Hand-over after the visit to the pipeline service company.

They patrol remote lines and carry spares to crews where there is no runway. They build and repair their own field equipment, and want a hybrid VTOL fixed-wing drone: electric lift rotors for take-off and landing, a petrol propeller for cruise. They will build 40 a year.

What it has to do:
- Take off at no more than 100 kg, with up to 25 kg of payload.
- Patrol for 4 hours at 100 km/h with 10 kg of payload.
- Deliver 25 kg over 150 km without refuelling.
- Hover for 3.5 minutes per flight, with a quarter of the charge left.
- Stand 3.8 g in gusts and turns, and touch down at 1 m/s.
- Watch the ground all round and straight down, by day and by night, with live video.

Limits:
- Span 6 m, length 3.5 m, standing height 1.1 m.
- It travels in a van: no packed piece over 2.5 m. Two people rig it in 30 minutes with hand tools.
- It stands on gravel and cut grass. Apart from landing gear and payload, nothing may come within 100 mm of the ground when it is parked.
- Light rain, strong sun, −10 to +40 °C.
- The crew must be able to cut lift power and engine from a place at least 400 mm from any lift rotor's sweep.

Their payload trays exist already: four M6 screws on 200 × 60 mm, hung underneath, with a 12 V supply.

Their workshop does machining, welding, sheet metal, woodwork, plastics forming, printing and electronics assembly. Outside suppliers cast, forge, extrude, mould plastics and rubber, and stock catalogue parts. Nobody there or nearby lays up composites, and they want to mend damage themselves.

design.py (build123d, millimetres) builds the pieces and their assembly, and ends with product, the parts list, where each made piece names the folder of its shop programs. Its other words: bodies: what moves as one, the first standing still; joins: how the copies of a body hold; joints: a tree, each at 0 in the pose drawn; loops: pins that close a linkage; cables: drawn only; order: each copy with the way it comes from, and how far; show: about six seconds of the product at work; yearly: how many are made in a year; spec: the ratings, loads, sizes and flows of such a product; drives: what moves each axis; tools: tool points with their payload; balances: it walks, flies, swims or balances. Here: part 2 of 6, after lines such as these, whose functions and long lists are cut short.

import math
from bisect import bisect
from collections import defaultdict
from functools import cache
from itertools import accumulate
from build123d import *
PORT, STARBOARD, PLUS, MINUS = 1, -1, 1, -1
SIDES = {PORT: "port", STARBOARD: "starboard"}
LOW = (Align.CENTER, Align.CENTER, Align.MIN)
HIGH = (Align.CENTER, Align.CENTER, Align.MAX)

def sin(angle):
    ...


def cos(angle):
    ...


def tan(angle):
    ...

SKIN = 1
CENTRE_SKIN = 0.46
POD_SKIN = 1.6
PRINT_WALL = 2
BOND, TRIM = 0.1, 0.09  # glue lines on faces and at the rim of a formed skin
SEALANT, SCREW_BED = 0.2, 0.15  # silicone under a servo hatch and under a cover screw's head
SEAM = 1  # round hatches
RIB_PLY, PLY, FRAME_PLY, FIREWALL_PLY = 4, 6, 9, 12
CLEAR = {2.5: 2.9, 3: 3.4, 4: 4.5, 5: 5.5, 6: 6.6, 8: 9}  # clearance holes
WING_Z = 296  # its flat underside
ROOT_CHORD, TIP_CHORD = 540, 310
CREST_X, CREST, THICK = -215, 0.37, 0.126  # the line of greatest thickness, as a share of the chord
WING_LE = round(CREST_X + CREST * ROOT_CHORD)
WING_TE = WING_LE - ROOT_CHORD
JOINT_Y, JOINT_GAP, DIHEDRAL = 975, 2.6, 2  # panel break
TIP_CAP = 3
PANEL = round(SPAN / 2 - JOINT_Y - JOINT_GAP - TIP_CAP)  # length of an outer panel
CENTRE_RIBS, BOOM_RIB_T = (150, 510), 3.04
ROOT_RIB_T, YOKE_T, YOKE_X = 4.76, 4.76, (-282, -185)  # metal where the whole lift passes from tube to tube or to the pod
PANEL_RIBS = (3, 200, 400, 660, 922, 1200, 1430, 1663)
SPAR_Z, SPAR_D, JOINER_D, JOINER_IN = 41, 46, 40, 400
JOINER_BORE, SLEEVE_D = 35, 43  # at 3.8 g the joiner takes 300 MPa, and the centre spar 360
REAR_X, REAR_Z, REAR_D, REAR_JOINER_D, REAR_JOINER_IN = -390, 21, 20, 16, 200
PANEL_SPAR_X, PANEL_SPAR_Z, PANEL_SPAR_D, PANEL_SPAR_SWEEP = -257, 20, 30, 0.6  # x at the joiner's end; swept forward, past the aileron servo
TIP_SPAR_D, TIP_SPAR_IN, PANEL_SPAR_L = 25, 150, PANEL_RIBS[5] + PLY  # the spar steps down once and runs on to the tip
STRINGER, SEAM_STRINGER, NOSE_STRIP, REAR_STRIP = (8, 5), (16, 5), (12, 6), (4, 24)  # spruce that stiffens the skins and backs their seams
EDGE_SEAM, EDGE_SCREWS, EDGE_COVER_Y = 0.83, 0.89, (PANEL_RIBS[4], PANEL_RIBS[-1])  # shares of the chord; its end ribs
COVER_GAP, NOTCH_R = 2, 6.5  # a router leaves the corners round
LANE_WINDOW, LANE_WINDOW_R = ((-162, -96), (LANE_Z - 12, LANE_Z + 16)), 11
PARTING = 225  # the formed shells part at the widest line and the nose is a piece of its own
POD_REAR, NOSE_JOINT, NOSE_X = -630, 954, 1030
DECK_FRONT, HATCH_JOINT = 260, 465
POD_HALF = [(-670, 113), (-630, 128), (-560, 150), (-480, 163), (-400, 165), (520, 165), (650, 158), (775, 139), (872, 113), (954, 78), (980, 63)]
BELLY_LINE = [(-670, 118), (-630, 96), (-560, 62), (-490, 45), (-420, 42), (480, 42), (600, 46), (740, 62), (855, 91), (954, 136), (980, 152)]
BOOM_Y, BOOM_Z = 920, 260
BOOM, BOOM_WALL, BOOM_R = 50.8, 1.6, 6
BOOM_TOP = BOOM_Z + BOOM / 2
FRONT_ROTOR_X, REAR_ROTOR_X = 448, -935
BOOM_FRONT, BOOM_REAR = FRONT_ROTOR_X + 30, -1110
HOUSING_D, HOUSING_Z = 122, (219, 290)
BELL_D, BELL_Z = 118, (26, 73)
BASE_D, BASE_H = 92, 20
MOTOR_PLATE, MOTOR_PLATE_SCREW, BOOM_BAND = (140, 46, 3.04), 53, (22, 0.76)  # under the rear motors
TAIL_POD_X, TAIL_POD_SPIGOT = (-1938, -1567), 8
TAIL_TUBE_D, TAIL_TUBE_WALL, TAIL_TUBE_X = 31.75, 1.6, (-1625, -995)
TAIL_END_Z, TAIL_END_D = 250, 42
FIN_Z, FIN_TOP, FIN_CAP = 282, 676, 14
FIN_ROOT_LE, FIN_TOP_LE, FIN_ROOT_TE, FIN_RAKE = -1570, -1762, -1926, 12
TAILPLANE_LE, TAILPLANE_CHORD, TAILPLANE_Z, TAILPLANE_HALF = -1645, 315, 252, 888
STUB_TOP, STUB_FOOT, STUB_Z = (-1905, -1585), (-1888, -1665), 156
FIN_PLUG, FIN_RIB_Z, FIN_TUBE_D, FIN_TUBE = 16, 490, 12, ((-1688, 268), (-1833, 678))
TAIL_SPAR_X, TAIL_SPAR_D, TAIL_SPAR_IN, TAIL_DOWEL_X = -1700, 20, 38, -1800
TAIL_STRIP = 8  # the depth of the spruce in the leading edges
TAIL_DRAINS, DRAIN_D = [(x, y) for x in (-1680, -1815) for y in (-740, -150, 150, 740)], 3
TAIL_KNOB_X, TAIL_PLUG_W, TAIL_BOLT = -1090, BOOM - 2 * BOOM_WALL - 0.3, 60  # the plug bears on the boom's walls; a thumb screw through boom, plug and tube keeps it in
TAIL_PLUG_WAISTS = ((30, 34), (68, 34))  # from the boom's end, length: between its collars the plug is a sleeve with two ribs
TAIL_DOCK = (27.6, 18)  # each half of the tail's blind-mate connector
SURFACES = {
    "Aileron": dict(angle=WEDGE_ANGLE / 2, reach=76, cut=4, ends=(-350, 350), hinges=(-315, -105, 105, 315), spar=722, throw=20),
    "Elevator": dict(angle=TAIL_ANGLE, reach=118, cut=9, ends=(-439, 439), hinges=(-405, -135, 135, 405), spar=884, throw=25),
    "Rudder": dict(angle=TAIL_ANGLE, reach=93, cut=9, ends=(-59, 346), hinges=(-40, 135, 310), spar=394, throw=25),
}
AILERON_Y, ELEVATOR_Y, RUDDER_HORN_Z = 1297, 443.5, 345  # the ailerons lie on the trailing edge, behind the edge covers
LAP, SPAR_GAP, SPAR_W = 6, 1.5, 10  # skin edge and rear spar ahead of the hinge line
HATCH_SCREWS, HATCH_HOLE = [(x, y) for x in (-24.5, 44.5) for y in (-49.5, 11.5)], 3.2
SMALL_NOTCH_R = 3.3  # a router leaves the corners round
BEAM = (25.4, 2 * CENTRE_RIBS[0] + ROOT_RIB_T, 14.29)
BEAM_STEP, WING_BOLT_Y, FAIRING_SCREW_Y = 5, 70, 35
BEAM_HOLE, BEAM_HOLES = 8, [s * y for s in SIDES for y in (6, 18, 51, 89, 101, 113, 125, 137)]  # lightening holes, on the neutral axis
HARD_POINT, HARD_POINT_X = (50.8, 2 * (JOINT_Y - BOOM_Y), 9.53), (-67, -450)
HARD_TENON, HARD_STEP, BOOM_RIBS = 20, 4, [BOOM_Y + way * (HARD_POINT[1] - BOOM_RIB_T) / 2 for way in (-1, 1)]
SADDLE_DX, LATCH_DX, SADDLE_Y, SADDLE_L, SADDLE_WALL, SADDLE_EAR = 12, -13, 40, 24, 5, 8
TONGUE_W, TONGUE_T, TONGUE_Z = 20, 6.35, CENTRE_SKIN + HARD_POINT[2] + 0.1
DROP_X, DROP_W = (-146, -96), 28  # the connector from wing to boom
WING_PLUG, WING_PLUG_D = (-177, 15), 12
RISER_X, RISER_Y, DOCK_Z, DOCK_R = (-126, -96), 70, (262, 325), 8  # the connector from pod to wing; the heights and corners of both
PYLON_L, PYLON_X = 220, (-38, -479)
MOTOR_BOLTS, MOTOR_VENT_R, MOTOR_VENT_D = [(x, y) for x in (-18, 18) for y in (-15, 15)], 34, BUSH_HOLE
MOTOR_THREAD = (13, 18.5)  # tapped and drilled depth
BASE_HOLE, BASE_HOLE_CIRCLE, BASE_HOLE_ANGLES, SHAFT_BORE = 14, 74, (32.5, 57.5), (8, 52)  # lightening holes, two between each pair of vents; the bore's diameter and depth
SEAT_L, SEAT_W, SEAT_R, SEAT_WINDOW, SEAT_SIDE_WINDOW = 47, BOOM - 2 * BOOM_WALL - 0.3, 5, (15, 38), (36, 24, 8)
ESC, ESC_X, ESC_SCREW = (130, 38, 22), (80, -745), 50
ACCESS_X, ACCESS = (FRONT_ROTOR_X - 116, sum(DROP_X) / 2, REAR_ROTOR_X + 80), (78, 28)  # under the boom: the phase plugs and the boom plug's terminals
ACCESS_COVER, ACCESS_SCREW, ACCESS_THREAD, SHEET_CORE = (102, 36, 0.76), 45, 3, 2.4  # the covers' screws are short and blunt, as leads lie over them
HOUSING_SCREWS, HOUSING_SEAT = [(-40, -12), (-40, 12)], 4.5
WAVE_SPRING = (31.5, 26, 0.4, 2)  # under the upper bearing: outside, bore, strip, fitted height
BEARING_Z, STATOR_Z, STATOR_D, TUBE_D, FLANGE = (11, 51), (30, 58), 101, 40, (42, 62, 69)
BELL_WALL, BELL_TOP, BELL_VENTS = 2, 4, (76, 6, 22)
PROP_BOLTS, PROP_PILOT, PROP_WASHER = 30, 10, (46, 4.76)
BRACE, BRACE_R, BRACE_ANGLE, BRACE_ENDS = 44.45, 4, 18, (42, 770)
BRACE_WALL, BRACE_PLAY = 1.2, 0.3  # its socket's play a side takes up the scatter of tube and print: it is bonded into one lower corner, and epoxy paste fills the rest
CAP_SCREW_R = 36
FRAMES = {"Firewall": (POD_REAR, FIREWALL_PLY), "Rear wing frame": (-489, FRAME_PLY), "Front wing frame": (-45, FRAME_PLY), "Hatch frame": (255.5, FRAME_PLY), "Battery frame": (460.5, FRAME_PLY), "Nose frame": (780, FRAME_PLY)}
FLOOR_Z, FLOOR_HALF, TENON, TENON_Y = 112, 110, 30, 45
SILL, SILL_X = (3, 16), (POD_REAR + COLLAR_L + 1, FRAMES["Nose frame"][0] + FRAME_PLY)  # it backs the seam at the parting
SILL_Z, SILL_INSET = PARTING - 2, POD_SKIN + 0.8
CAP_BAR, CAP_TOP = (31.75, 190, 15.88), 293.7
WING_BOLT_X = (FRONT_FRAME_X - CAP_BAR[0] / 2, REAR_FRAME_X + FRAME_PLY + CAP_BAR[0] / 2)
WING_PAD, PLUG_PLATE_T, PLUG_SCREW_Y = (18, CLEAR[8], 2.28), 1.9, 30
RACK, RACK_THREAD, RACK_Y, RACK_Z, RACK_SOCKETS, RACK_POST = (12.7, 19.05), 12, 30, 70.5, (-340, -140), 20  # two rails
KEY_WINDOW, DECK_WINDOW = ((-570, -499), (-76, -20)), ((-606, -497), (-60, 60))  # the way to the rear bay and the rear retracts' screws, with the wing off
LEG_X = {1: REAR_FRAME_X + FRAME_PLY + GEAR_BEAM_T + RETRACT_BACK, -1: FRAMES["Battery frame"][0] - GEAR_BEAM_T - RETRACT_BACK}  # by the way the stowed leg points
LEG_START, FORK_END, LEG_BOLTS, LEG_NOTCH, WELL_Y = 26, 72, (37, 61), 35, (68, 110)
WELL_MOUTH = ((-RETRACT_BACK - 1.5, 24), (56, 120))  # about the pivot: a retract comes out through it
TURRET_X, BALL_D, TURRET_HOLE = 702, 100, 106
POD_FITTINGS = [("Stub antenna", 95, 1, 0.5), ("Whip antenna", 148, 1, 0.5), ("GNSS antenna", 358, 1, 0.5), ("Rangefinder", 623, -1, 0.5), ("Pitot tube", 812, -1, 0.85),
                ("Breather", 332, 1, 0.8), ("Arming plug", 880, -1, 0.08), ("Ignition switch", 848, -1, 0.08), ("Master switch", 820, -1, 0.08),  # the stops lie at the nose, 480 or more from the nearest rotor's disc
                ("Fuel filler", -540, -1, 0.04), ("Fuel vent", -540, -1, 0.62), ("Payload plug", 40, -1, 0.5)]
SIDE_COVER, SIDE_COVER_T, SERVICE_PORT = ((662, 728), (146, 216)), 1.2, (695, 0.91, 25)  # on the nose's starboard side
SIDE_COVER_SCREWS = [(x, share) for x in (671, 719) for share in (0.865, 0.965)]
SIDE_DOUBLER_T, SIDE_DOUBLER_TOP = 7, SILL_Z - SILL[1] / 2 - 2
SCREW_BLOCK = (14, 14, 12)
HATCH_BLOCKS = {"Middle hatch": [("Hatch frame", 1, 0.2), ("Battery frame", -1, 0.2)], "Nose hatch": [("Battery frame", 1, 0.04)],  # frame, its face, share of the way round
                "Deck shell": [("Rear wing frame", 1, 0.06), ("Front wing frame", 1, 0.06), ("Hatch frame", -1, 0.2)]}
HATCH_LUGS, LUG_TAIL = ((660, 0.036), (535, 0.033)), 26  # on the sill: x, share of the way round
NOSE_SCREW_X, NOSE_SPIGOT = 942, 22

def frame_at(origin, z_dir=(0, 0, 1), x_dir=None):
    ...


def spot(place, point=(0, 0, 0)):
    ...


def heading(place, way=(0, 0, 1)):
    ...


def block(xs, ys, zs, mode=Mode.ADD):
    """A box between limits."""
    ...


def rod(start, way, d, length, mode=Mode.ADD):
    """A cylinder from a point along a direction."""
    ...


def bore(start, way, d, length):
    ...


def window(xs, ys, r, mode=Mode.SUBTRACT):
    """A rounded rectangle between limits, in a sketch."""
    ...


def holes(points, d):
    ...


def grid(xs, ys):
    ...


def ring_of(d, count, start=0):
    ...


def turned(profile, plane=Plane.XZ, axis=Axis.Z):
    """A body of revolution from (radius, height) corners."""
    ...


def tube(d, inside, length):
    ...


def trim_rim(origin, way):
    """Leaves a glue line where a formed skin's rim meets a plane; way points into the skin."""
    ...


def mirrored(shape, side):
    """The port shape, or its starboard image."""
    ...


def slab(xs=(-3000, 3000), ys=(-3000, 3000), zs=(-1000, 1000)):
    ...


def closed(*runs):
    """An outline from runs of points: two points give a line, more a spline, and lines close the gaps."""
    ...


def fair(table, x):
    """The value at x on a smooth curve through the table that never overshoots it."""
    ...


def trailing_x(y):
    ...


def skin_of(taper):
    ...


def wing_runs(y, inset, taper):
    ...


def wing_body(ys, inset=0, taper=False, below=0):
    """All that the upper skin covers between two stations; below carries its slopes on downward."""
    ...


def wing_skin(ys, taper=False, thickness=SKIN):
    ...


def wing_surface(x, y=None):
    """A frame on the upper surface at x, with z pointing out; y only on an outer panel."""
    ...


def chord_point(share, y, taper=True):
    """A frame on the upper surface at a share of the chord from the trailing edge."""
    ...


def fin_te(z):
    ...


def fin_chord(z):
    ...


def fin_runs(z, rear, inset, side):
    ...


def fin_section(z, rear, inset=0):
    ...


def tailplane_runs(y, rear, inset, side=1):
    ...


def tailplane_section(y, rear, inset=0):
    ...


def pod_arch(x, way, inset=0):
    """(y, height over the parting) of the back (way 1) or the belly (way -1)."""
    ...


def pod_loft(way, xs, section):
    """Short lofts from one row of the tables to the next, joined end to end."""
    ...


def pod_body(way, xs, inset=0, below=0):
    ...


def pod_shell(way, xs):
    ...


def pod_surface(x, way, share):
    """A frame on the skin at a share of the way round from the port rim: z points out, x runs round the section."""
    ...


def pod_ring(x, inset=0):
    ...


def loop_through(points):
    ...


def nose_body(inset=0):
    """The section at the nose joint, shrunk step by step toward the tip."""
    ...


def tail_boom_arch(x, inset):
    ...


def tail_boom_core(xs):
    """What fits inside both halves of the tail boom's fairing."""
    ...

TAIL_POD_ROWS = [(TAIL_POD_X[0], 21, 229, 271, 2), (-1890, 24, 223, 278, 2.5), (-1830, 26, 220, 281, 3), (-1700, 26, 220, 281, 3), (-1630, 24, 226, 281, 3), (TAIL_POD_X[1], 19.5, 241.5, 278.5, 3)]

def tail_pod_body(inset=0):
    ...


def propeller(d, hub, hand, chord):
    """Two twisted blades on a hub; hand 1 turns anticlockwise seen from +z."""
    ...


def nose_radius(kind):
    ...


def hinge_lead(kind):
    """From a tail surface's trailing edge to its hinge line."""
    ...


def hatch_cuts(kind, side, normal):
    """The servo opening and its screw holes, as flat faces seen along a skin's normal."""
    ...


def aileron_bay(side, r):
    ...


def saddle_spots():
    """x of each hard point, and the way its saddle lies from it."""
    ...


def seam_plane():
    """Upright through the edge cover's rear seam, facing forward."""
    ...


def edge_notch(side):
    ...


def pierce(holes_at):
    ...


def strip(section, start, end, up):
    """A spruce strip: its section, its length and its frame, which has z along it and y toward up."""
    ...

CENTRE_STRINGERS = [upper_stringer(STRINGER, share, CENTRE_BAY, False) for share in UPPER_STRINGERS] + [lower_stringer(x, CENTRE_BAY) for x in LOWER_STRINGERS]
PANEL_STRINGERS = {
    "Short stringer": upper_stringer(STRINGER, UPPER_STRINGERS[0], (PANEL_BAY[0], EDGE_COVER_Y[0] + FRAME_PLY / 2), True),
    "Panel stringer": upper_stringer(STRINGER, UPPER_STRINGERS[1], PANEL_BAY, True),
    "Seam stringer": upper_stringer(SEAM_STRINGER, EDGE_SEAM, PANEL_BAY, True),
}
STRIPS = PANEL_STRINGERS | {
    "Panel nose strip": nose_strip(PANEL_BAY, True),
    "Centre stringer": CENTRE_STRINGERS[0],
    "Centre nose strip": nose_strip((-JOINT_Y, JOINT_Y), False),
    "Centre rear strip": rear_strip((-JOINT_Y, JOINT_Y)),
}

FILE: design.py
def stringer_notches(stringers, y):
    """In a rib's sketch, for those that cross it."""
    for section, length, place in stringers:
        run, up = (y - spot(place).Y) / heading(place).Y, heading(place, (0, 1, 0))
        if run < length:
            at, (half, low) = spot(place, (0, 0, run)), section[1]
            with Locations(Location((at.X, at.Z), math.degrees(math.atan2(-up.X, up.Z)))):
                Rectangle(2 * half + 0.5, 0.4 - 2 * low, mode=Mode.SUBTRACT)


def rib_outline(y, taper):
    """The inside of the skins at y, up to the strips in its edges, drawn flat as (x, z)."""
    runs = wing_runs(y, skin_of(taper) + BOND, taper)
    face = Face(closed(*[[Vector(p.X, p.Z) for p in run] for run in runs]))
    rear, front = runs[0][0].X + (12 if taper else REAR_STRIP[1] + BOND), runs[1][-1].X - NOSE_STRIP[0] - BOND
    return face & Face(Wire.make_rect(front - rear, 400)).moved(Location(((front + rear) / 2, 0)))


def lighten(xs, y=None, webs=26):
    for x in xs:
        high = spot(wing_surface(x, y)).Z
        if high > webs + 9:
            holes([(x, high / 2)], round(high) - webs)


CENTRE_RIB_T = {"Root rib": ROOT_RIB_T, "Centre rib": RIB_PLY, "Boom rib": BOOM_RIB_T}


def make_centre_rib(name):
    with BuildPart() as part:
        with BuildSketch():
            add(rib_outline(0, False))
            holes([(CREST_X, SPAR_Z)], SPAR_D + 0.2)
            holes([(REAR_X, REAR_Z)], REAR_D + 0.2)
            window(*LANE_WINDOW, LANE_WINDOW_R)
            lighten((-275, -338), webs=26 if name == "Centre rib" else 16)
            if name == "Centre rib":
                stringer_notches(CENTRE_STRINGERS, CENTRE_RIBS[1])
            if name == "Boom rib":
                holes([WING_PLUG], WING_PLUG_D + 0.2)
            for x in WING_BOLT_X if name == "Root rib" else ():
                window((x - BEAM[0] / 2 - BOND, x + BEAM[0] / 2 + BOND), (CENTRE_SKIN + BEAM_STEP - BOND, CENTRE_SKIN + BEAM[2] + BOND), 0.3)
            for x, way in saddle_spots() if name == "Boom rib" else ():
                window((x + way * SADDLE_DX - HARD_TENON / 2 - BOND, x + way * SADDLE_DX + HARD_TENON / 2 + BOND), (CENTRE_SKIN + HARD_STEP - BOND, TONGUE_Z), 0.3)
                window((x + way * LATCH_DX - TONGUE_W / 2 - 0.5, x + way * LATCH_DX + TONGUE_W / 2 + 0.5), (TONGUE_Z - 0.5, TONGUE_Z + TONGUE_T + 0.5), 1.5)
        extrude(amount=CENTRE_RIB_T[name], dir=(0, 0, 1))
    return part.part


def make_edge_grommet():
    """Lines a metal rib's cable window."""
    with BuildPart() as part:
        for grow, z, length in ((0.2, -1, ROOT_RIB_T + 3), (2.5, -1.5, 1.5)):
            with BuildSketch(Plane.XY.offset(z)):
                window(*LANE_WINDOW, LANE_WINDOW_R, Mode.ADD)
                offset(amount=grow)
                window(*((a + 1.5, b - 1.5) for a, b in LANE_WINDOW), LANE_WINDOW_R - 1.5)
            extrude(amount=length)
    return part.part


def dock_tier(xs, half, zs, grow):
    """One step of a blind-mate connector's housing, grown from the window that it fits."""
    with BuildSketch(Plane.XY.offset(zs[0])) as tier:
        window((xs[0] - grow, xs[1] + grow), (-half - grow, half + grow), DOCK_R + grow, Mode.ADD)
    extrude(tier.sketch, zs[1] - zs[0])


def make_dock_plug(xs, half, flanged):
    with BuildPart() as part:
        dock_tier(xs, half, (DOCK_Z[0], WING_Z), -BOND)
        if flanged:
            dock_tier(xs, half, (CAP_TOP - CAP_BAR[2], CAP_TOP - CAP_BAR[2] + 2), 4)
    return part.part


def make_dock_socket(xs, half, body_xs):
    with BuildPart() as part:
        dock_tier(xs, half, (WING_Z + BOND, DOCK_Z[1]), -BOND)
        dock_tier(body_xs, half, (WING_Z + CENTRE_SKIN, DOCK_Z[1]), 2)
    return part.part


def panel_spar_at(y):
    return PANEL_SPAR_X + (y - JOINER_IN) * tan(PANEL_SPAR_SWEEP), PANEL_SPAR_Z


def joiner_level(z, y):
    """The joiners stay level while the panel rises."""
    return (z - y * sin(DIHEDRAL)) / cos(DIHEDRAL)


YOKE_Y = {"Root yoke": PANEL_RIBS[0] + (PLY + YOKE_T) / 2, "Outer yoke": JOINER_IN - (RIB_PLY + YOKE_T) / 2}


def make_spar_yoke(y):
    """Bonded beside a rib, it hands the panel spar's load to the joiner's sleeve."""
    with BuildPart() as part:
        with BuildSketch():
            add(rib_outline(y + YOKE_T / 2, True))
            window(YOKE_X, (-20, 100), 1, Mode.INTERSECT)
            holes([(CREST_X, joiner_level(SPAR_Z, y))], SLEEVE_D + 0.3)
            holes([panel_spar_at(y)], PANEL_SPAR_D + 0.2)
        extrude(amount=YOKE_T, dir=(0, 0, 1))
    return part.part


def panel_rib_t(y):
    """Thicker where skin and edge cover meet on it, and at the root, where it holds the latches."""
    return FRAME_PLY if y in EDGE_COVER_Y else PLY if y == PANEL_RIBS[0] else RIB_PLY


def make_panel_rib(y):
    level = lambda z: joiner_level(z, y)
    outer = y + PLY / 4
    with BuildPart() as part:
        with BuildSketch():
            add(rib_outline(outer, True))
            stringer_notches(PANEL_STRINGERS.values(), y)
            if EDGE_COVER_Y[0] < y < EDGE_COVER_Y[1]:
                spar_front = SURFACES["Aileron"]["reach"] + nose_radius("Aileron") + SPAR_GAP + SPAR_W - 1.8
                window((-700, trailing_x(outer) + spar_front), (-20, 80), 1)
            if y <= JOINER_IN:
                holes([(CREST_X, level(SPAR_Z))], SLEEVE_D + 0.3)
            if y <= REAR_JOINER_IN:
                holes([(REAR_X, level(REAR_Z))], REAR_D + 0.3)
            holes([panel_spar_at(y)], (PANEL_SPAR_D if y < PANEL_SPAR_L else TIP_SPAR_D) + 0.2)
            if y < PLY:
                holes([(WING_PLUG[0], level(WING_PLUG[1]))], WING_PLUG_D + 0.3)
            lighten((-135, -310) if y < PLY else (-150, -310) if y <= JOINER_IN else (-150, -205, -310) if y < AILERON_Y else (-185, -220), outer)
            for x, way in saddle_spots() if y < PLY else ():
                window((x + way * LATCH_DX - TONGUE_W / 2 - BOND, x + way * LATCH_DX + TONGUE_W / 2 + BOND), (level(TONGUE_Z) - 0.15, level(TONGUE_Z) + TONGUE_T + 0.15), 0.1)
        extrude(amount=panel_rib_t(y), dir=(0, 0, 1))
    return part.part


def make_panel_upper_skin(side):
    with BuildPart() as part:
        add(wing_skin((0, PANEL - TRIM), True))
        trim_rim((0, 0, SKIN), (0, 0, 1))
        extrude(edge_notch(PORT), 100, both=True, mode=Mode.SUBTRACT)
        extrude(aileron_bay(PORT, SMALL_NOTCH_R), 100, both=True, mode=Mode.SUBTRACT)
    return mirrored(part.part, side)


def make_panel_lower_skin(side):
    with BuildPart() as part:
        with BuildSketch():
            corners = [(WING_TE, 0), (WING_LE, 0), (trailing_x(PANEL) + TIP_CHORD, side * PANEL), (trailing_x(PANEL), side * PANEL)]
            Polygon(*corners[::side], align=None)
        extrude(amount=SKIN)
        extrude(aileron_bay(side, 1), 5, both=True, mode=Mode.SUBTRACT)
        extrude(hatch_cuts("Aileron", side, (0, 0, -1)), 5, both=True, mode=Mode.SUBTRACT)
    return part.part


def edge_cover_screws(side):
    """The rib that carries each screw block, and the screw's place."""
    stations = [(y, y + way * (panel_rib_t(y) + SCREW_BLOCK[1]) / 2) for y, way in ((EDGE_COVER_Y[0], 1), (PANEL_RIBS[5], 1), (EDGE_COVER_Y[1], -1))]
    return [(rib, Pos(0, (side - 1) * y, 0) * chord_point(EDGE_SCREWS, y)) for rib, y in stations]


def make_edge_cover(side):
    """Closes the panel once it is wired: bonded all round, to nose strip, seam stringer and ribs, and drawn down by three screws."""
    with BuildPart() as part:
        add(wing_skin((EDGE_COVER_Y[0] + COVER_GAP / 2, EDGE_COVER_Y[1] - COVER_GAP / 2), True))
        trim_rim((0, 0, SKIN), (0, 0, 1))
        split(bisect_by=seam_plane().offset(COVER_GAP / 2), keep=Keep.TOP)
        pierce([(place, CLEAR[4]) for _, place in edge_cover_screws(PORT)])
    return mirrored(part.part, side)


def make_tip_cap(side):
    with BuildPart() as part:
        rear, front = wing_runs(PANEL, 0, True)
        extrude(Face(closed(rear, front, [front[-1] - Vector(0, 0, SKIN)], [rear[0] - Vector(0, 0, SKIN)])), TIP_CAP, dir=(0, 1, 0))
        add(wing_body((PANEL - 12, PANEL + 1), SKIN + BOND, True) & slab(xs=(trailing_x(PANEL) + 20, 0), zs=(SKIN + BOND, 100)))
        add(wing_body((PANEL - 13, PANEL), SKIN + 2.4, True) & slab(zs=(SKIN + 2.4, 100)), mode=Mode.SUBTRACT)
    return mirrored(part.part, side)


def make_wing_beam():
    with BuildPart() as part:
        Box(*BEAM, align=LOW)
        for s in SIDES:
            block((-20, 20), (s * (BEAM[1] / 2 - ROOT_RIB_T), s * BEAM[1]), (-1, BEAM_STEP), Mode.SUBTRACT)
            bore((0, s * WING_BOLT_Y, 0), (0, 0, 1), CLEAR[8], 20)
            bore((0, s * FAIRING_SCREW_Y, 0), (0, 0, 1), 4, 20)
        for y in BEAM_HOLES:
            bore((-BEAM[0] / 2, y, BEAM[2] / 2), (1, 0, 0), BEAM_HOLE, BEAM[0])
    return part.part


def make_hard_point():
    """Its tenons lie in closed windows of both boom ribs, in line with the saddle's bolts."""
    width, length, thickness = HARD_POINT
    with BuildPart() as part:
        with BuildSketch():
            Rectangle(width, length - 2 * (BOOM_RIB_T + BOND))
            with Locations((SADDLE_DX, 0)):
                Rectangle(HARD_TENON, length)
            window((-width, 2), (-27, 27), 8)
            holes(grid([SADDLE_DX], (-SADDLE_Y, SADDLE_Y)), 6)
            holes(grid([LATCH_DX], (-SADDLE_Y, SADDLE_Y)), CLEAR[6])
        extrude(amount=thickness)
        for s in SIDES:
            block((-width, width), (s * (length / 2 - BOOM_RIB_T - BOND), s * length), (-1, HARD_STEP), Mode.SUBTRACT)
    return part.part


def make_wing_latch():
    """A tongue whose head bears behind the outer panel's root rib; its origin is on the latch screw."""
    head = JOINT_Y + JOINT_GAP + PLY - TONGUE_Z * tan(DIHEDRAL) + 0.05 - BOOM_Y - SADDLE_Y
    with BuildPart() as part:
        with BuildSketch():
            window((-TONGUE_W / 2, TONGUE_W / 2), (-11, head + 7), 6, Mode.ADD)
            window((-18, 18), (head, head + 10), 2, Mode.ADD)
            holes([(0, 0)], 6)
        extrude(amount=TONGUE_T)
    return part.part


def make_screw_block():
    with BuildPart() as part:
        Box(*SCREW_BLOCK, align=HIGH)
        chamfer(part.edges().group_by(Axis.Z)[-1].filter_by(Axis.Y), 2.5)
        bore((0, 0, 0), (0, 0, -1), 5, 9)
    return part.part


# ---- Boom pieces, about the boom's axis
def boom_holes():
    """(x, y, diameter, the wall that the drill enters: top 1 or bottom -1, through both walls)"""
    motors = [(FRONT_ROTOR_X, -1), (REAR_ROTOR_X, 1)]
    through = [(x + dx, y, CLEAR[6]) for x, _ in motors for dx, y in MOTOR_BOLTS] + [(TAIL_KNOB_X, 0, CLEAR[5])]
    top = [(x + way * MOTOR_VENT_R, 0, MOTOR_VENT_D) for x, way in motors] + [(x + s * ESC_SCREW, 0, CLEAR[5]) for x in ESC_X for s in SIDES] + [(REAR_ROTOR_X + s * MOTOR_PLATE_SCREW, 0, SHEET_CORE) for s in SIDES]
    bottom = [(x + s * ACCESS_SCREW, 0, ACCESS_THREAD) for x in ACCESS_X for s in SIDES] + [(FRONT_ROTOR_X + dx, y, SHEET_CORE) for dx, y in HOUSING_SCREWS]
    return [(*hole, 1, True) for hole in through] + [(*hole, 1, False) for hole in top] + [(*hole, -1, False) for hole in bottom]


def box_tube(w, h, wall, r, xs):
    with BuildPart() as part:
        with BuildSketch(Plane.YZ.offset(xs[0])):
            RectangleRounded(w, h, r)
            RectangleRounded(w - 2 * wall, h - 2 * wall, r - wall, mode=Mode.SUBTRACT)
        extrude(amount=xs[1] - xs[0])
    return part.part


def make_boom():
    with BuildPart() as part:
        add(box_tube(BOOM, BOOM, BOOM_WALL, BOOM_R, (BOOM_REAR, BOOM_FRONT)))
        for x, y, d, wall, both in boom_holes():
            bore((x, y, wall * BOOM), (0, 0, -wall), d, 2 * BOOM if both else BOOM)
        with BuildSketch():
            window(DROP_X, (-DROP_W / 2, DROP_W / 2), DOCK_R, Mode.ADD)
        extrude(amount=BOOM, mode=Mode.SUBTRACT)
        with BuildSketch():
            with Locations(*grid(ACCESS_X, [0])):
                SlotOverall(*ACCESS)
        extrude(amount=-BOOM, mode=Mode.SUBTRACT)
    return part.part


def make_boom_cover():
    with BuildPart() as part:
        with BuildSketch():
            RectangleRounded(*ACCESS_COVER[:2], 8)
            holes(grid((-ACCESS_SCREW, ACCESS_SCREW), [0]), CLEAR[ACCESS_THREAD])
        extrude(amount=ACCESS_COVER[2])
    return part.part


def make_motor_plate():
    with BuildPart() as part:
        with BuildSketch():
            RectangleRounded(*MOTOR_PLATE[:2], 12)
            holes(MOTOR_BOLTS, CLEAR[6])
            holes(grid((-MOTOR_VENT_R, MOTOR_VENT_R), [0]), MOTOR_VENT_D)
            holes(grid((-MOTOR_PLATE_SCREW, MOTOR_PLATE_SCREW), [0]), CLEAR[3])
        extrude(amount=MOTOR_PLATE[2])
    return part.part


def make_boom_band():
    """A doubler, bonded round the boom's sides and bottom under the rear motor."""
    width, thickness = BOOM_BAND
    grow = BOND + thickness
    with BuildPart() as part:
        add(box_tube(BOOM + 2 * grow, BOOM + 2 * grow, thickness, BOOM_R + grow, (-width / 2, width / 2)))
        split(bisect_by=Plane.XY.offset(BOOM / 2 - BOOM_R), keep=Keep.BOTTOM)
    return part.part


def make_saddle():
    """Drawn flat, the boom along z and the wing's underside at the top."""
    top, inner = WING_Z - BOOM_Z, BOOM / 2 + 0.05
    with BuildPart() as part:
        with BuildSketch() as outline:
            window((-inner - SADDLE_WALL, inner + SADDLE_WALL), (-BOOM / 2 - SADDLE_WALL, top + 20), BOOM_R + SADDLE_WALL, Mode.ADD)
            with Locations((0, top - SADDLE_EAR / 2)):
                Rectangle(2 * SADDLE_Y + 16, SADDLE_EAR)
            window((-60, 60), (top, top + 40), 1)
            window((-inner, inner), (-BOOM / 2, top + 20), BOOM_R)
            fillet([v for v in outline.vertices() if abs(abs(v.X) - inner - SADDLE_WALL) < 0.01 and abs(v.Y - top + SADDLE_EAR) < 0.01], 4.2)
        extrude(amount=SADDLE_L)
        for s in SIDES:
            bore((s * SADDLE_Y, top, SADDLE_L / 2), (0, -1, 0), CLEAR[6], SADDLE_EAR)
    return part.part


def make_pylon():
    """Fills the gap between boom and wing; one end is at x = 0."""
    with BuildPart() as part:
        with BuildSketch():
            window((-PYLON_L, 0), (-20, 20), 8, Mode.ADD)
            window([x - PYLON_X[0] for x in DROP_X], (-DROP_W / 2, DROP_W / 2), DOCK_R)
            window((-PYLON_L + 6, DROP_X[0] - PYLON_X[0] - 6), (-16, 16), 6)
        extrude(amount=WING_Z - BOOM_TOP)
    return part.part


def make_motor_seat():
    """Drawn flat, the boom along z: it keeps the motor screws from crushing the tube, and slides out when they are drawn."""
    with BuildPart() as part:
        with BuildSketch():
            RectangleRounded(SEAT_W, SEAT_W, SEAT_R)
            SlotOverall(*SEAT_WINDOW[::-1], rotation=90, mode=Mode.SUBTRACT)
        extrude(amount=SEAT_L)
        for along, across in MOTOR_BOLTS:
            bore((across, -BOOM, SEAT_L / 2 + along), (0, 1, 0), CLEAR[6], 2 * BOOM)
        with BuildSketch(Plane.YZ):
            with Locations((0, SEAT_L / 2)):
                RectangleRounded(*SEAT_SIDE_WINDOW)
        extrude(amount=BOOM, both=True, mode=Mode.SUBTRACT)
    return part.part


def brace_frame():
    """From the port front motor's axis toward the pod."""
    return Rot(0, 0, -90 - BRACE_ANGLE)


def make_motor_housing(side):
    z0, z1 = (z - BOOM_Z for z in HOUSING_Z)
    r, inner = HOUSING_D / 2, HOUSING_D / 2 - PRINT_WALL
    sockets = [(Rot(0, 0, 180), BOOM, BOOM_R, BOND)] + [(brace_frame() * Pos(0, BRACE_PLAY - BOND, BRACE_PLAY - BOND), BRACE, BRACE_R, BRACE_PLAY)] * (side == PORT)
    with BuildPart() as part:
        with BuildSketch(Plane.XZ) as wall:
            Polygon((32, z0), (r, z0), (r, z1), (53, z1), (52, z1 + 6), (BASE_D / 2 + 0.4, z1 + 6), (BASE_D / 2 + 0.4, z1 - 3), (inner, z1 - 3), (inner, z0 + 4), (32, z0 + 4), align=None)
            for x, y, radius in ((r, z0, 15), (inner, z0 + 4, 12), (r, z1, 3)):
                fillet([v for v in wall.vertices() if abs(v.X - x) + abs(v.Y - y) < 0.01], radius)
        revolve(axis=Axis.Z)
        for turn, size, corner, play in sockets:
            with BuildSketch(Plane(turn * Plane.YZ.offset(BASE_D / 2 + 1).location)):
                RectangleRounded(size + 2 * (play + PRINT_WALL), size + 2 * (play + PRINT_WALL), corner + PRINT_WALL)
            add(extrude(amount=20, mode=Mode.PRIVATE) & Solid.make_cylinder(r - 0.8, 100, Plane((0, 0, -50))))
        for turn, size, corner, play in sockets:
            with BuildSketch(Plane(turn * Plane.YZ.offset(30).location)):
                RectangleRounded(size + 2 * play, size + 2 * play, corner)
            extrude(amount=50, mode=Mode.SUBTRACT)
        for y in (-CAP_SCREW_R, CAP_SCREW_R):
            bore((0, y, z0), (0, 0, 1), 1.8, 6)
        for x, y in HOUSING_SCREWS:
            high = -BOOM / 2 - BOND - z0
            rod((x, y, z0 + 1), (0, 0, 1), 9.5, high - 1)
            bore((x, y, z0), (0, 0, 1), 6.2, high - HOUSING_SEAT)
            bore((x, y, z0), (0, 0, 1), HATCH_HOLE, high)
    return part.part


def make_housing_cap():
    with BuildPart() as part:
        add(turned([(0, -11), (19, -11), (23, -8), (24, -1.5), (40, -1.5), (40, 0), (22, 0), (21, -7), (18, -9), (0, -9)]))
        with BuildSketch(Plane.XY.offset(-12)):
            with GridLocations(7, 1, 3, 1):
                SlotOverall(24, 3, rotation=90)
        extrude(amount=4, mode=Mode.SUBTRACT)
        for y in (-CAP_SCREW_R, CAP_SCREW_R):
            bore((0, y, 0), (0, 0, -1), 2.6, 2)
    return part.part


BRACE_PIN = BRACE_ENDS[1] - 20


def make_brace():
    with BuildPart() as part:
        add(box_tube(BRACE, BRACE, BRACE_WALL, BRACE_R, BRACE_ENDS))
        bore((BRACE_PIN, -BRACE, 0), (0, 1, 0), CLEAR[5], 2 * BRACE)
    return part.part


def make_brace_foot():
    """Bonded to the deck; the brace enters its channel from below."""
    place, half = Pos(FRONT_ROTOR_X, BOOM_Y, BOOM_Z) * brace_frame(), BRACE / 2 + BOND
    root = spot(place, (BRACE_ENDS[1] + 18, 0, 0))
    with BuildPart() as part:
        with Locations(place):
            block((BRACE_ENDS[1] - 38, BRACE_ENDS[1] + 36), (-half - 4, half + 4), (-half, half + 4))
        block((root.X - 42, root.X + 42), (135, 167), (PARTING + 4, BOOM_Z + 30))
        with Locations(place):
            block((BRACE_ENDS[1] - 60, BRACE_ENDS[1] + 1), (-half, half), (-40, half), Mode.SUBTRACT)
        bore(spot(place, (BRACE_PIN, -40, 0)), heading(place, (0, 1, 0)), CLEAR[5], 80)
        add(pod_body(1, (120, 300), -BOND), mode=Mode.SUBTRACT)
    return part.part


# ---- Lift motor pieces, from the boom's top face
def base_profile():
    top, shoulder, seat, sliding = BEARING_Z[1] + 9, BEARING_Z[1] - WAVE_SPRING[3], 15.995, 16.01  # 6002 bearings: the lower locates in M7, the upper floats in G6
    return [(seat + 0.5, 0), (BASE_D / 2 - 0.5, 0), (BASE_D / 2, 0.5), (BASE_D / 2, BASE_H - 1), (BASE_D / 2 - 1, BASE_H), (22, BASE_H), (22, STATOR_Z[0]), (TUBE_D / 2, STATOR_Z[0]), (TUBE_D / 2, top - 0.5),
            (TUBE_D / 2 - 0.5, top), (seat + 0.5, top), (sliding, top - 0.5), (sliding, shoulder), (14, shoulder), (14, BEARING_Z[0] + 9), (seat, BEARING_Z[0] + 9), (seat, 0.5)]


def base_holes():
    return [point for angle in BASE_HOLE_ANGLES for point in ring_of(BASE_HOLE_CIRCLE, 4, angle)]


def make_motor_base():
    with BuildPart() as part:
        add(turned(base_profile()))
        thread, drilled = MOTOR_THREAD
        with Locations(*MOTOR_BOLTS):
            add(turned([(0, 0), (3, 0), (3, thread), (2.5, thread), (2.5, drilled - 1.5), (0, drilled)]), mode=Mode.SUBTRACT)
        for x, y in ring_of(2 * MOTOR_VENT_R, 4):
            bore((x, y, 0), (0, 0, 1), MOTOR_VENT_D, BASE_H)
        for x, y in base_holes():
            bore((x, y, 0), (0, 0, 1), BASE_HOLE, BASE_H)
    return part.part


def shaft_profile():
    d, z0, z1 = FLANGE
    top, seat, pilot, journal = BELL_Z[1] + 12, BEARING_Z[1] + 9, PROP_PILOT / 2 - 0.02, 7.503  # k5 seats for 6002 bearings
    return [(0, 2), (6.7, 2), (7.5, 2.8), (7.5, BEARING_Z[0] - 0.5), (journal, BEARING_Z[0]), (journal, seat), (9.5, seat), (9.5, z0), (d / 2 - 0.3, z0), (d / 2, z0 + 0.3), (d / 2, z1 - 0.3), (d / 2 - 0.3, z1), (pilot, z1), (pilot, top - 0.5), (pilot - 0.5, top), (0, top)]


def make_motor_shaft():
    with BuildPart() as part:
        add(turned(shaft_profile()))
        d, depth = SHAFT_BORE
        add(turned([(0, 0), (d / 2, 0), (d / 2, depth - d / 2 / tan(59)), (0, depth)]), mode=Mode.SUBTRACT)
        for x, y in ring_of(PROP_BOLTS, 4, 45):
            bore((x, y, FLANGE[1]), (0, 0, 1), 5, FLANGE[2] - FLANGE[1])
    return part.part


def bell_profile():
    (z0, z1), r = BELL_Z, BELL_D / 2
    return [(r - BELL_WALL + 0.5, z0), (r - 0.5, z0), (r, z0 + 0.5), (r, z1 - 5), (r - 5, z1), (PROP_PILOT / 2, z1), (PROP_PILOT / 2, z1 - BELL_TOP), (r - 7, z1 - BELL_TOP), (r - 4, z1 - BELL_TOP - 3),
            (r - 4, STATOR_Z[1]), (r - BELL_WALL, STATOR_Z[1]), (r - BELL_WALL, z0 + 0.5)]


def make_motor_bell():
    with BuildPart() as part:
        add(turned(bell_profile()))
        with BuildSketch(Plane.XY.offset(BELL_Z[1])):
            with PolarLocations(BELL_VENTS[0] / 2, BELL_VENTS[1]):
                Circle(BELL_VENTS[2] / 2)
            with PolarLocations(PROP_BOLTS / 2, 4, 45):
                Circle(CLEAR[5] / 2)
        extrude(amount=-BELL_TOP - 1, mode=Mode.SUBTRACT)
    return part.part


BEARING_SPACER = (19.05, 15.1, BEARING_Z[1] - BEARING_Z[0] - 9)


def make_bearing_spacer():
    return tube(*BEARING_SPACER)


def make_wave_spring():
    d, inside, thickness, high = WAVE_SPRING
    with BuildPart() as part:
        for turn, crest in ((0, 0), (8, 0), (52, 1), (68, 1), (112, 0), (120, 0)):
            with BuildSketch(Plane((0, 0, crest * (high - thickness)), (cos(turn), sin(turn), 0), (sin(turn), -cos(turn), 0))):
                with Locations((inside / 2, 0)):
                    Rectangle((d - inside) / 2, thickness, align=Align.MIN)
        wave = loft(ruled=True)
        add([wave.rotate(Axis.Z, turn) for turn in (120, 240)])
    return part.part


def make_prop_washer(d, bolts):
    with BuildPart() as part:
        with BuildSketch():
            Circle(d / 2)
            holes(bolts, CLEAR[5])
            holes([(0, 0)], PROP_PILOT + 0.2)
        extrude(amount=PROP_WASHER[1])
    return part.part


def make_lift_stator():
    with BuildPart() as part:
        with BuildSketch(Plane.XY.offset(STATOR_Z[0])):
            Circle(STATOR_D / 2)
            holes([(0, 0)], TUBE_D + 0.04)
            with PolarLocations(STATOR_D / 2 - 5, 36):
                Rectangle(16, 2, mode=Mode.SUBTRACT)
            holes(ring_of(57, 8), 11)
        extrude(amount=STATOR_Z[1] - STATOR_Z[0])
    return part.part


def make_lift_rotor():
    with BuildPart() as part:
        with BuildSketch(Plane.XY.offset(STATOR_Z[0])):
            Circle(BELL_D / 2 - BELL_WALL - 0.02)
            holes([(0, 0)], STATOR_D + 1.2)
            with PolarLocations(STATOR_D / 2 + 1, 42):
                Rectangle(5, 1.4, mode=Mode.SUBTRACT)
        extrude(amount=STATOR_Z[1] - STATOR_Z[0])
    return part.part


def make_propeller(d, hub, hand, chord, bolts):
    with BuildPart() as part:
        add(propeller(d, hub, hand, chord))
        for (x, y), hole in [((0, 0), PROP_PILOT), *((p, 5.3) for p in bolts)]:
            bore((x, y, 0), (0, 0, 1), hole, hub[1])
    return part.part


def make_speed_controller():
    with BuildPart() as part:
        Box(*ESC, align=HIGH)
        fillet(part.edges().filter_by(Axis.X), 2)
        for x in (-ESC_SCREW, ESC_SCREW):
            bore((x, 0, 0), (0, 0, -1), 5, 10)
    return part.part

# ---- Tail pieces
def make_tail_plug():
    """Bonded to the tail tube; it slides into the boom."""
    with BuildPart() as part:
        with BuildSketch(Plane.YZ.offset(BOOM_REAR)):
            RectangleRounded(TAIL_PLUG_W, TAIL_PLUG_W, SEAT_R)
        extrude(amount=TAIL_TUBE_X[1] + 4 - BOOM_REAR)
        chamfer(part.edges().group_by(Axis.X)[-1], 1)
        add(tail_boom_core((BOOM_REAR - 20, BOOM_REAR)))
        for start, length in TAIL_PLUG_WAISTS:
            with BuildSketch(Plane.YZ.offset(BOOM_REAR + start)):
                Rectangle(BOOM, BOOM)
                Circle(TAIL_TUBE_D / 2 + BOND + PRINT_WALL, mode=Mode.SUBTRACT)
                Rectangle(2 * PRINT_WALL, BOOM, mode=Mode.SUBTRACT)
            extrude(amount=length, mode=Mode.SUBTRACT)
        bore((TAIL_TUBE_X[1], 0, 0), (-1, 0, 0), TAIL_TUBE_D + 2 * BOND, 200)
        bore((TAIL_TUBE_X[1] - 1, 0, 0), (1, 0, 0), TAIL_TUBE_D - 4, 10)
        bore((TAIL_KNOB_X, 0, BOOM / 2), (0, 0, -1), CLEAR[5], BOOM)
    return part.part


def make_tail_tube():
    with BuildPart() as part:
        add(tube(TAIL_TUBE_D, TAIL_TUBE_D - 2 * TAIL_TUBE_WALL, TAIL_TUBE_X[1] - TAIL_TUBE_X[0]))
        bore((0, -TAIL_TUBE_D, TAIL_KNOB_X - TAIL_TUBE_X[0]), (0, 1, 0), CLEAR[5], 2 * TAIL_TUBE_D)
    return part.part


def make_tail_connector():
    """Its cone finds the socket as the tail slides in."""
    r, length = TAIL_DOCK[0] / 2, TAIL_DOCK[1]
    return turned([(0, 0), (r, 0), (r, 4), (9, 4), (9, length), (6, length + 6), (0, length + 6)])


def make_tail_socket():
    """From the rear motor seat's face aft; its flatted spigot keys into the seat's window."""
    r, length = TAIL_DOCK[0] / 2, TAIL_DOCK[1]
    with BuildPart() as part:
        add(turned([(0, 0), (r, 0), (r, length), (9 + BOND, length), (6 + BOND, length - 6), (0, length - 6)]))
        Box(SEAT_WINDOW[0] - 2 * BOND, 20, 6, align=HIGH)
    return part.part


TAIL_FAIRING_X = (TAIL_POD_X[1] + 0.3, BOOM_REAR - 0.3)


def make_tail_fairing():
    with BuildPart() as part:
        add(Solid.make_loft([closed(tail_boom_arch(x, 0), tail_boom_arch(x, SKIN)[::-1]) for x in TAIL_FAIRING_X], ruled=True))
        trim_rim((0, 0, 0), (0, 0, 1))
    return part.part


FIN_SKIN_REAR = (hinge_lead("Rudder") + LAP) / cos(FIN_RAKE)
FIN_RIB_REAR = (hinge_lead("Rudder") + nose_radius("Rudder") + SPAR_GAP + SPAR_W + BOND) / cos(FIN_RAKE)
TAILPLANE_SKIN_REAR = hinge_lead("Elevator") + LAP
TAILPLANE_RIB_REAR = hinge_lead("Elevator") + nose_radius("Elevator") + SPAR_GAP + SPAR_W + BOND
FIN_TUBE_FOOT, FIN_TUBE_HEAD = (Vector(x, 0, z) for x, z in FIN_TUBE)
FIN_TUBE_WAY = (FIN_TUBE_HEAD - FIN_TUBE_FOOT).normalized()


def tail_nose_strip(fronts, across):
    """Both skins are bonded to it. fronts: the inside of one skin at its two ends; across: toward that skin."""
    start, end = (front[-1] for front in fronts)
    along = (end - start).normalized()
    forward = Vector(1, 0, 0) - along * along.X
    (w0, d0), (w1, d1) = (((p - end).dot(Vector(across)), (p - end).dot(forward.normalized())) for p in fronts[1][-2:-4:-1])
    return strip([(-w1, -TAIL_STRIP), (w1, -TAIL_STRIP), (w1, d1), (w0, d0), (-w0, d0), (-w1, d1)], start, end, forward)


STRIPS["Tailplane nose strip"] = tail_nose_strip([tailplane_runs(s * TAILPLANE_HALF, 0, SKIN + BOND)[1] for s in SIDES], (0, 0, 1))
STRIPS["Fin nose strip"] = tail_nose_strip([fin_runs(z, 0, SKIN + BOND, PORT)[1] for z in (FIN_Z + FIN_PLUG + 5, FIN_TOP - 13)], (0, 1, 0))


def fin_core(zs, inset, rear=FIN_RIB_REAR):
    return Solid.make_loft([fin_section(z, rear, inset) for z in zs], ruled=True)


def make_tail_pod(side):
    """Carries the fin on a plinth and the tailplane on its inner side."""
    root = TAILPLANE_HALF - BOOM_Y
    with BuildPart() as part:
        add(tail_pod_body())
        extrude(Face(fin_section(FIN_Z, 3)), FIN_Z - BOOM_Z, dir=(0, 0, -1))
        add(fin_core((FIN_Z - 1, FIN_Z + FIN_PLUG), SKIN + BOND))
        extrude(Face(tailplane_section(root, TAILPLANE_RIB_REAR - SPAR_W)).moved(Location((0, 0, TAILPLANE_Z))), 20, dir=(0, 1, 0))
        add(tail_boom_core((TAIL_POD_X[1] - 1, TAIL_POD_X[1] + TAIL_POD_SPIGOT)).moved(Location((0, 0, BOOM_Z))))
        for xs in ((-2000, TAIL_DOWEL_X - PRINT_WALL), (TAIL_DOWEL_X + PRINT_WALL, TAIL_SPAR_X - 13), (TAIL_SPAR_X + 22, TAIL_TUBE_X[0] - 2)):
            add(tail_pod_body(PRINT_WALL) & slab(xs=xs), mode=Mode.SUBTRACT)
            add(fin_core((BOOM_Z + 6, FIN_Z + FIN_PLUG + 1), 4.5, FIN_RIB_REAR + 4) & slab(xs=xs), mode=Mode.SUBTRACT)
        rod((TAIL_DOWEL_X, root + 2, TAILPLANE_Z), (0, 1, 0), 14, 21)
        bore((TAIL_TUBE_X[0], 0, BOOM_Z), (1, 0, 0), TAIL_TUBE_D + 2 * BOND, 100)
        bore((TAIL_TUBE_X[0] - 6, 0, BOOM_Z), (1, 0, 0), TAIL_TUBE_D - 5, 10)
        bore(FIN_TUBE_FOOT, FIN_TUBE_WAY, FIN_TUBE_D + 2 * BOND, 60)
        bore((TAIL_SPAR_X, root, TAILPLANE_Z), (0, 1, 0), TAIL_SPAR_D + 0.2, TAIL_SPAR_IN)
        bore((TAIL_SPAR_X, root, TAILPLANE_Z), (0, 1, 0), CLEAR[5], 80)
        bore((TAIL_SPAR_X, 24, TAILPLANE_Z), (0, 1, 0), 10.5, 10)
        bore((TAIL_DOWEL_X, root, TAILPLANE_Z), (0, 1, 0), 8.2, 20)
        bore((TAIL_SPAR_X + 34, root, TAILPLANE_Z), (0, 1, 0), 12, 20)
        bore((TAIL_POD_X[0], 0, TAIL_END_Z), (1, 0, 0), 30, 8)
    return mirrored(part.part, side)


def make_tail_cap():
    with BuildPart() as part:
        Sphere(TAIL_END_D / 2)
        Sphere(TAIL_END_D / 2 - PRINT_WALL, mode=Mode.SUBTRACT)
        split(bisect_by=Plane.XY, keep=Keep.TOP)
        add(turned([(12.5, -6), (14.4, -6), (15 - BOND, -5.5), (15 - BOND, 0), (20, 0), (20, 2), (12.5, 2)]))
    return part.part


def make_stub():
    def section(z, wall=0):
        rise = (z - STUB_Z) / (TAIL_POD_ROWS[1][2] - STUB_Z)
        (x0, x1), half = (a + (b - a) * rise for a, b in zip(STUB_FOOT, STUB_TOP)), 6 + 4 * rise
        shape = ((0.3, 0.6), (0.5, 0.8), (0.7, 0.9), (0.88, 0.6)) if wall else ((0, 0.15), (0.4, 0.8), (0.7, 1), (0.92, 0.6), (1, 0.15))
        run = [Vector(x0 + (x1 - x0) * along, half * across - wall, z) for along, across in shape]
        return closed(run, [Vector(p.X, -p.Y, z) for p in run[::-1]])

    with BuildPart() as part:
        add(Solid.make_loft([section(STUB_Z), section(TAIL_END_Z - 8)], ruled=True))
        add(Solid.make_loft([section(STUB_Z + 8, PRINT_WALL), section(TAIL_END_Z - 7, PRINT_WALL)], ruled=True), mode=Mode.SUBTRACT)
        add(tail_pod_body(-BOND), mode=Mode.SUBTRACT)
        split(bisect_by=Plane.YZ.offset(STUB_TOP[1] + 2), keep=Keep.BOTTOM)
    return part.part


def fin_skin(zs, face, rear=FIN_SKIN_REAR):
    return Solid.make_loft([closed(*fin_runs(z, rear, 0, face), *(run[::-1] for run in fin_runs(z, rear, SKIN, face)[::-1])) for z in zs], ruled=True)


def make_fin_skin(side, inner):
    face = -side if inner else side
    with BuildPart() as part:
        add(fin_skin((FIN_Z + TRIM, FIN_TOP - TRIM), face))
        trim_rim((0, 0, 0), (0, face, 0))
        if inner:
            extrude(hatch_cuts("Rudder", side, (0, -side, 0)), 40, both=True, mode=Mode.SUBTRACT)
    return part.part


def make_fin_rib():
    z = FIN_RIB_Z + PLY
    runs = [[Vector(max(p.X, fin_te(FIN_RIB_Z) + FIN_RIB_REAR), p.Y) for p in run] for face in SIDES for run in fin_runs(z, FIN_RIB_REAR, SKIN + BOND, face)]
    middle = FIN_TUBE_FOOT + FIN_TUBE_WAY * ((z - PLY / 2 - FIN_TUBE_FOOT.Z) / FIN_TUBE_WAY.Z)
    with BuildPart() as part:
        with BuildSketch():
            add(Face(closed(runs[0], runs[1], runs[3][::-1], runs[2][::-1])))
            with Locations((middle.X, 0)):
                SlotOverall((FIN_TUBE_D - PLY * FIN_TUBE_WAY.X) / FIN_TUBE_WAY.Z + 0.3, FIN_TUBE_D + 0.2, mode=Mode.SUBTRACT)
            holes([(middle.X + dx, 0) for dx in (-60, -30, 35)], 13)
            window((runs[1][-1].X - TAIL_STRIP / heading(STRIPS["Fin nose strip"][2]).Z - BOND, 0), (-30, 30), 1)
        extrude(amount=PLY, dir=(0, 0, 1))
    return part.part


def make_fin_cap():
    rear = FIN_RIB_REAR - SPAR_W / cos(FIN_RAKE)

    def section(rise, share):
        z = FIN_TOP + rise
        trim = (fin_chord(z) - 14 * (1 - share)) / fin_chord(z)
        runs = [[Vector(fin_te(z) + rear + (p.X - fin_te(z) - rear) * trim, p.Y * share, z) for p in run] for face in SIDES for run in fin_runs(z, rear, 0, face)]
        return closed(runs[0], runs[1], runs[3][::-1], runs[2][::-1])

    with BuildPart() as part:
        add(Solid.make_loft([section(FIN_CAP * sin(t), cos(t)) for t in (0, 20, 40, 60, 78)], ruled=True))
        add(fin_core((FIN_TOP - 12, FIN_TOP + 0.5), SKIN + BOND))
        for xs in ((-2000, FIN_TUBE_HEAD.X - 12), (FIN_TUBE_HEAD.X + 16, FIN_TOP_LE - 14)):
            add(fin_core((FIN_TOP - 13, FIN_TOP + 4), 3.6, FIN_RIB_REAR + 3) & slab(xs=xs), mode=Mode.SUBTRACT)
        bore(FIN_TUBE_HEAD, -FIN_TUBE_WAY, FIN_TUBE_D + 2 * BOND, 40)
    return part.part


def make_tailplane_skin(face):
    runs = lambda inset: tailplane_runs(TRIM - TAILPLANE_HALF, TAILPLANE_SKIN_REAR, inset, face)
    with BuildPart() as part:
        extrude(Face(closed(*runs(0), *(run[::-1] for run in runs(SKIN)[::-1]))), 2 * (TAILPLANE_HALF - TRIM), dir=(0, 1, 0))
        trim_rim((0, 0, 0), (0, 0, face))
        for side in SIDES if face < 0 else ():
            extrude(hatch_cuts("Elevator", side, (0, 0, -1)), 40, both=True, mode=Mode.SUBTRACT)
        for x, y in TAIL_DRAINS if face < 0 else ():
            bore((x, y, 0), (0, 0, -1), DRAIN_D, 30)
    return part.part


def make_tailplane_rib():
    runs = [[Vector(p.X, p.Z) for p in run] for face in (1, -1) for run in tailplane_runs(0, TAILPLANE_RIB_REAR, SKIN + BOND, face)]
    with BuildPart() as part:
        with BuildSketch():
            add(Face(closed(runs[0], runs[1], runs[3][::-1], runs[2][::-1])))
            holes([(TAIL_SPAR_X, 0)], TAIL_SPAR_D + 0.2)
            holes([(TAIL_SPAR_X + 34, 0)], 12)
            holes([(TAIL_DOWEL_X, 0)], 8.1)
            window((TAIL_DOWEL_X + 18, TAIL_SPAR_X - 22), (-7, 7), 6)
            window((runs[1][-1].X - TAIL_STRIP - BOND, 0), (-30, 30), 1)
        extrude(amount=PLY, dir=(0, 0, 1))
    return part.part


SPAR_PLUG = (TAIL_SPAR_D - 3.9, 25)


def spar_plug_profile():
    r, length = SPAR_PLUG[0] / 2, SPAR_PLUG[1]
    return [(2.5, 0), (r, 0), (r, length - 0.8), (r - 0.8, length), (2.5, length)]


def make_spar_plug():
    return turned(spar_plug_profile())


# ---- Pod pieces
def fitting_holes(xs, way):
    return [(pod_surface(x, w, share), CLEAR[6]) for _, x, w, share in POD_FITTINGS if w == way and xs[0] < x < xs[1]]


def hatch_screws(hatch):
    """The frame that carries each screw block, and the screw's place."""
    reach = lambda frame, face: FRAMES[frame][0] + FRAME_PLY / 2 + face * (FRAME_PLY + SCREW_BLOCK[1]) / 2
    return [(frame, pod_surface(reach(frame, face), 1, s)) for frame, face, share in HATCH_BLOCKS[hatch] for s in (share, 1 - share)]


def hatch_lug_screws():
    """Each with its x pointing up the skin."""
    return [pod_surface(x, 1, s) * Rot(0, 0, 180 * (s > 0.5)) for x, share in HATCH_LUGS for s in (share, 1 - share)]


def side_cover_screws():
    return [pod_surface(x, -1, share) for x, share in SIDE_COVER_SCREWS]


def service_port_holes():
    return [(pod_surface(SERVICE_PORT[0], -1, SERVICE_PORT[1]), SERVICE_PORT[2])] + [(place, 1.8) for place in side_cover_screws()]


def belly_cuts():
    with BuildSketch() as cuts:
        for s in SIDES:
            window(list(LEG_X.values()), [s * y for y in WELL_Y], NOTCH_R + 2, Mode.ADD)
            for way, x in LEG_X.items():
                window([x + way * dx for dx in WELL_MOUTH[0]], [s * y for y in WELL_MOUTH[1]], NOTCH_R + 2, Mode.ADD)
        with Locations((TURRET_X, 0)):
            Circle(TURRET_HOLE / 2)
    return cuts.sketch


def deck_cuts():
    with BuildSketch() as cuts:
        window(RISER_X, (-RISER_Y, RISER_Y), DOCK_R, Mode.ADD)
        window(*DECK_WINDOW, 14, Mode.ADD)
    return cuts.sketch


POD_SHELLS = {  # back (1) or belly (-1), from and to
    "Belly shell": (-1, (POD_REAR, NOSE_JOINT - TRIM)),
    "Deck shell": (1, (POD_REAR, DECK_FRONT - SEAM)),
    "Middle hatch": (1, (DECK_FRONT + SEAM, HATCH_JOINT - SEAM)),
    "Nose hatch": (1, (HATCH_JOINT + SEAM, NOSE_JOINT - SEAM)),
}


def shell_holes(name):
    way, xs = POD_SHELLS[name]
    extra = {
        "Belly shell": lambda: [(frame_at((x, s * RACK_Y, fair(BELLY_LINE, x)), (0, 0, -1)), 13) for x in RACK_SOCKETS for s in SIDES]
        + service_port_holes(),
        "Deck shell": lambda: [(Pos(x, s * WING_BOLT_Y, WING_Z), WING_PAD[0] + 2) for x in WING_BOLT_X for s in SIDES] + [(place, CLEAR[4]) for _, place in hatch_screws(name)],
        "Middle hatch": lambda: [(place, CLEAR[4]) for _, place in hatch_screws(name)],
        "Nose hatch": lambda: [(place, CLEAR[4]) for place in (*(p for _, p in hatch_screws(name)), *hatch_lug_screws(), pod_surface(NOSE_SCREW_X, 1, 0.5))],
    }
    return fitting_holes(xs, way) + extra[name]()


def make_pod_shell(name):
    with BuildPart() as part:
        add(pod_shell(*POD_SHELLS[name]))
        trim_rim((0, 0, PARTING), (0, 0, POD_SHELLS[name][0]))
        if name == "Belly shell":
            extrude(belly_cuts(), FLOOR_Z, mode=Mode.SUBTRACT)
        if name == "Deck shell":
            extrude(deck_cuts(), 400, mode=Mode.SUBTRACT)
        pierce(shell_holes(name))
    return part.part


def side_patch(outer, inner, zs):
    """Adds a plate that follows the belly between two depths under its face."""
    xs = (SIDE_COVER[0][0] - 5, SIDE_COVER[0][1] + 5)
    run = lambda x, inset: [Vector(x, p.X, PARTING + p.Y) for p in pod_arch(x, -1, inset)]
    with BuildSketch(Plane.XZ) as outline:
        window(SIDE_COVER[0], zs, 5, Mode.ADD)
    add(pod_loft(-1, xs, lambda x: closed(run(x, outer), run(x, inner)[::-1])))
    extrude(outline.sketch, 200, mode=Mode.INTERSECT)


def make_side_cover():
    with BuildPart() as part:
        side_patch(-TRIM - SIDE_COVER_T, -TRIM, SIDE_COVER[1])
        pierce([(place, 2.6) for place in side_cover_screws()])
    return part.part


def make_side_doubler():
    """Bonded inside the belly round the service port; it takes the side cover's screws."""
    with BuildPart() as part:
        side_patch(POD_SKIN + SCREW_BED, POD_SKIN + SCREW_BED + SIDE_DOUBLER_T, (SIDE_COVER[1][0], SIDE_DOUBLER_TOP))
        pierce([(place * Pos(0, 0, -POD_SKIN - SIDE_DOUBLER_T / 2), d) for place, d in service_port_holes()])
    return part.part


def sill_line(x, depth):
    """A point in plan, at a depth under the sill's outer face."""
    return Vector(x, fair(POD_HALF, x) - (SILL_INSET + depth) * math.hypot(1, fair(POD_HALF, x + 0.5) - fair(POD_HALF, x - 0.5)))


def make_sill():
    """Bonded in the belly's rim; deck and hatches close over its upper edge."""
    xs = [SILL_X[0] + (SILL_X[1] - SILL_X[0]) * k / 70 for k in range(71)]
    with BuildPart() as part:
        extrude(Face(closed([sill_line(x, 0) for x in xs], [sill_line(x, SILL[0]) for x in xs[::-1]])), SILL[1] / 2, both=True)
        for x, inward in zip(SILL_X, (1, -1)):
            trim_rim(sill_line(x, 0), (sill_line(x + inward, 0) - sill_line(x, 0)).normalized())
    return part.part


def make_hatch_lug():
    """A screw block with a tail that is bonded inside the sill."""
    place, depth = hatch_lug_screws()[0] * Pos(0, 0, -POD_SKIN - SCREW_BED), SCREW_BLOCK[2]
    foot, knee = (spot(place.inverse(), sill_line(HATCH_LUGS[0][0], SILL[0] + BOND / 2) + Vector(0, 0, SILL_Z + dz)) for dz in (-SILL[1] / 2, LUG_TAIL - SILL[1] / 2))
    with BuildPart() as part:
        with BuildSketch(Plane.XZ):
            Polygon((foot.X, -depth), (knee.X, -depth), (knee.X, knee.Z), (foot.X, foot.Z), align=None)
        extrude(amount=SCREW_BLOCK[1] / 2, both=True)
        split(bisect_by=Plane.YZ.offset(1 - SCREW_BLOCK[0] / 2), keep=Keep.BOTTOM)
        add(make_screw_block())
    return part.part


def make_nose_cone():
    def spigot(xs, inset):
        return Solid.make_loft([loop_through([Vector(x, p.X, PARTING + p.Y) for p in pod_ring(x, inset)]) for x in (xs[0], sum(xs) / 2, xs[1])])

    screw = pod_surface(NOSE_SCREW_X, 1, 0.5) * Pos(0, 0, -POD_SKIN - 0.3)
    with BuildPart() as part:
        add(nose_body())
        add(nose_body(PRINT_WALL + 0.3) & slab(xs=(NOSE_JOINT + 3, 2000)), mode=Mode.SUBTRACT)
        add(spigot((NOSE_JOINT - NOSE_SPIGOT, NOSE_JOINT + 1), POD_SKIN + 0.15))
        add(spigot((NOSE_JOINT - NOSE_SPIGOT - 1, NOSE_JOINT + 4), POD_SKIN + PRINT_WALL + 0.5), mode=Mode.SUBTRACT)
        rod(spot(screw, (0, 0, -1)), -heading(screw), 11, 10)
        bore(spot(screw, (0, 0, 1)), -heading(screw), 5, 10)
    return part.part
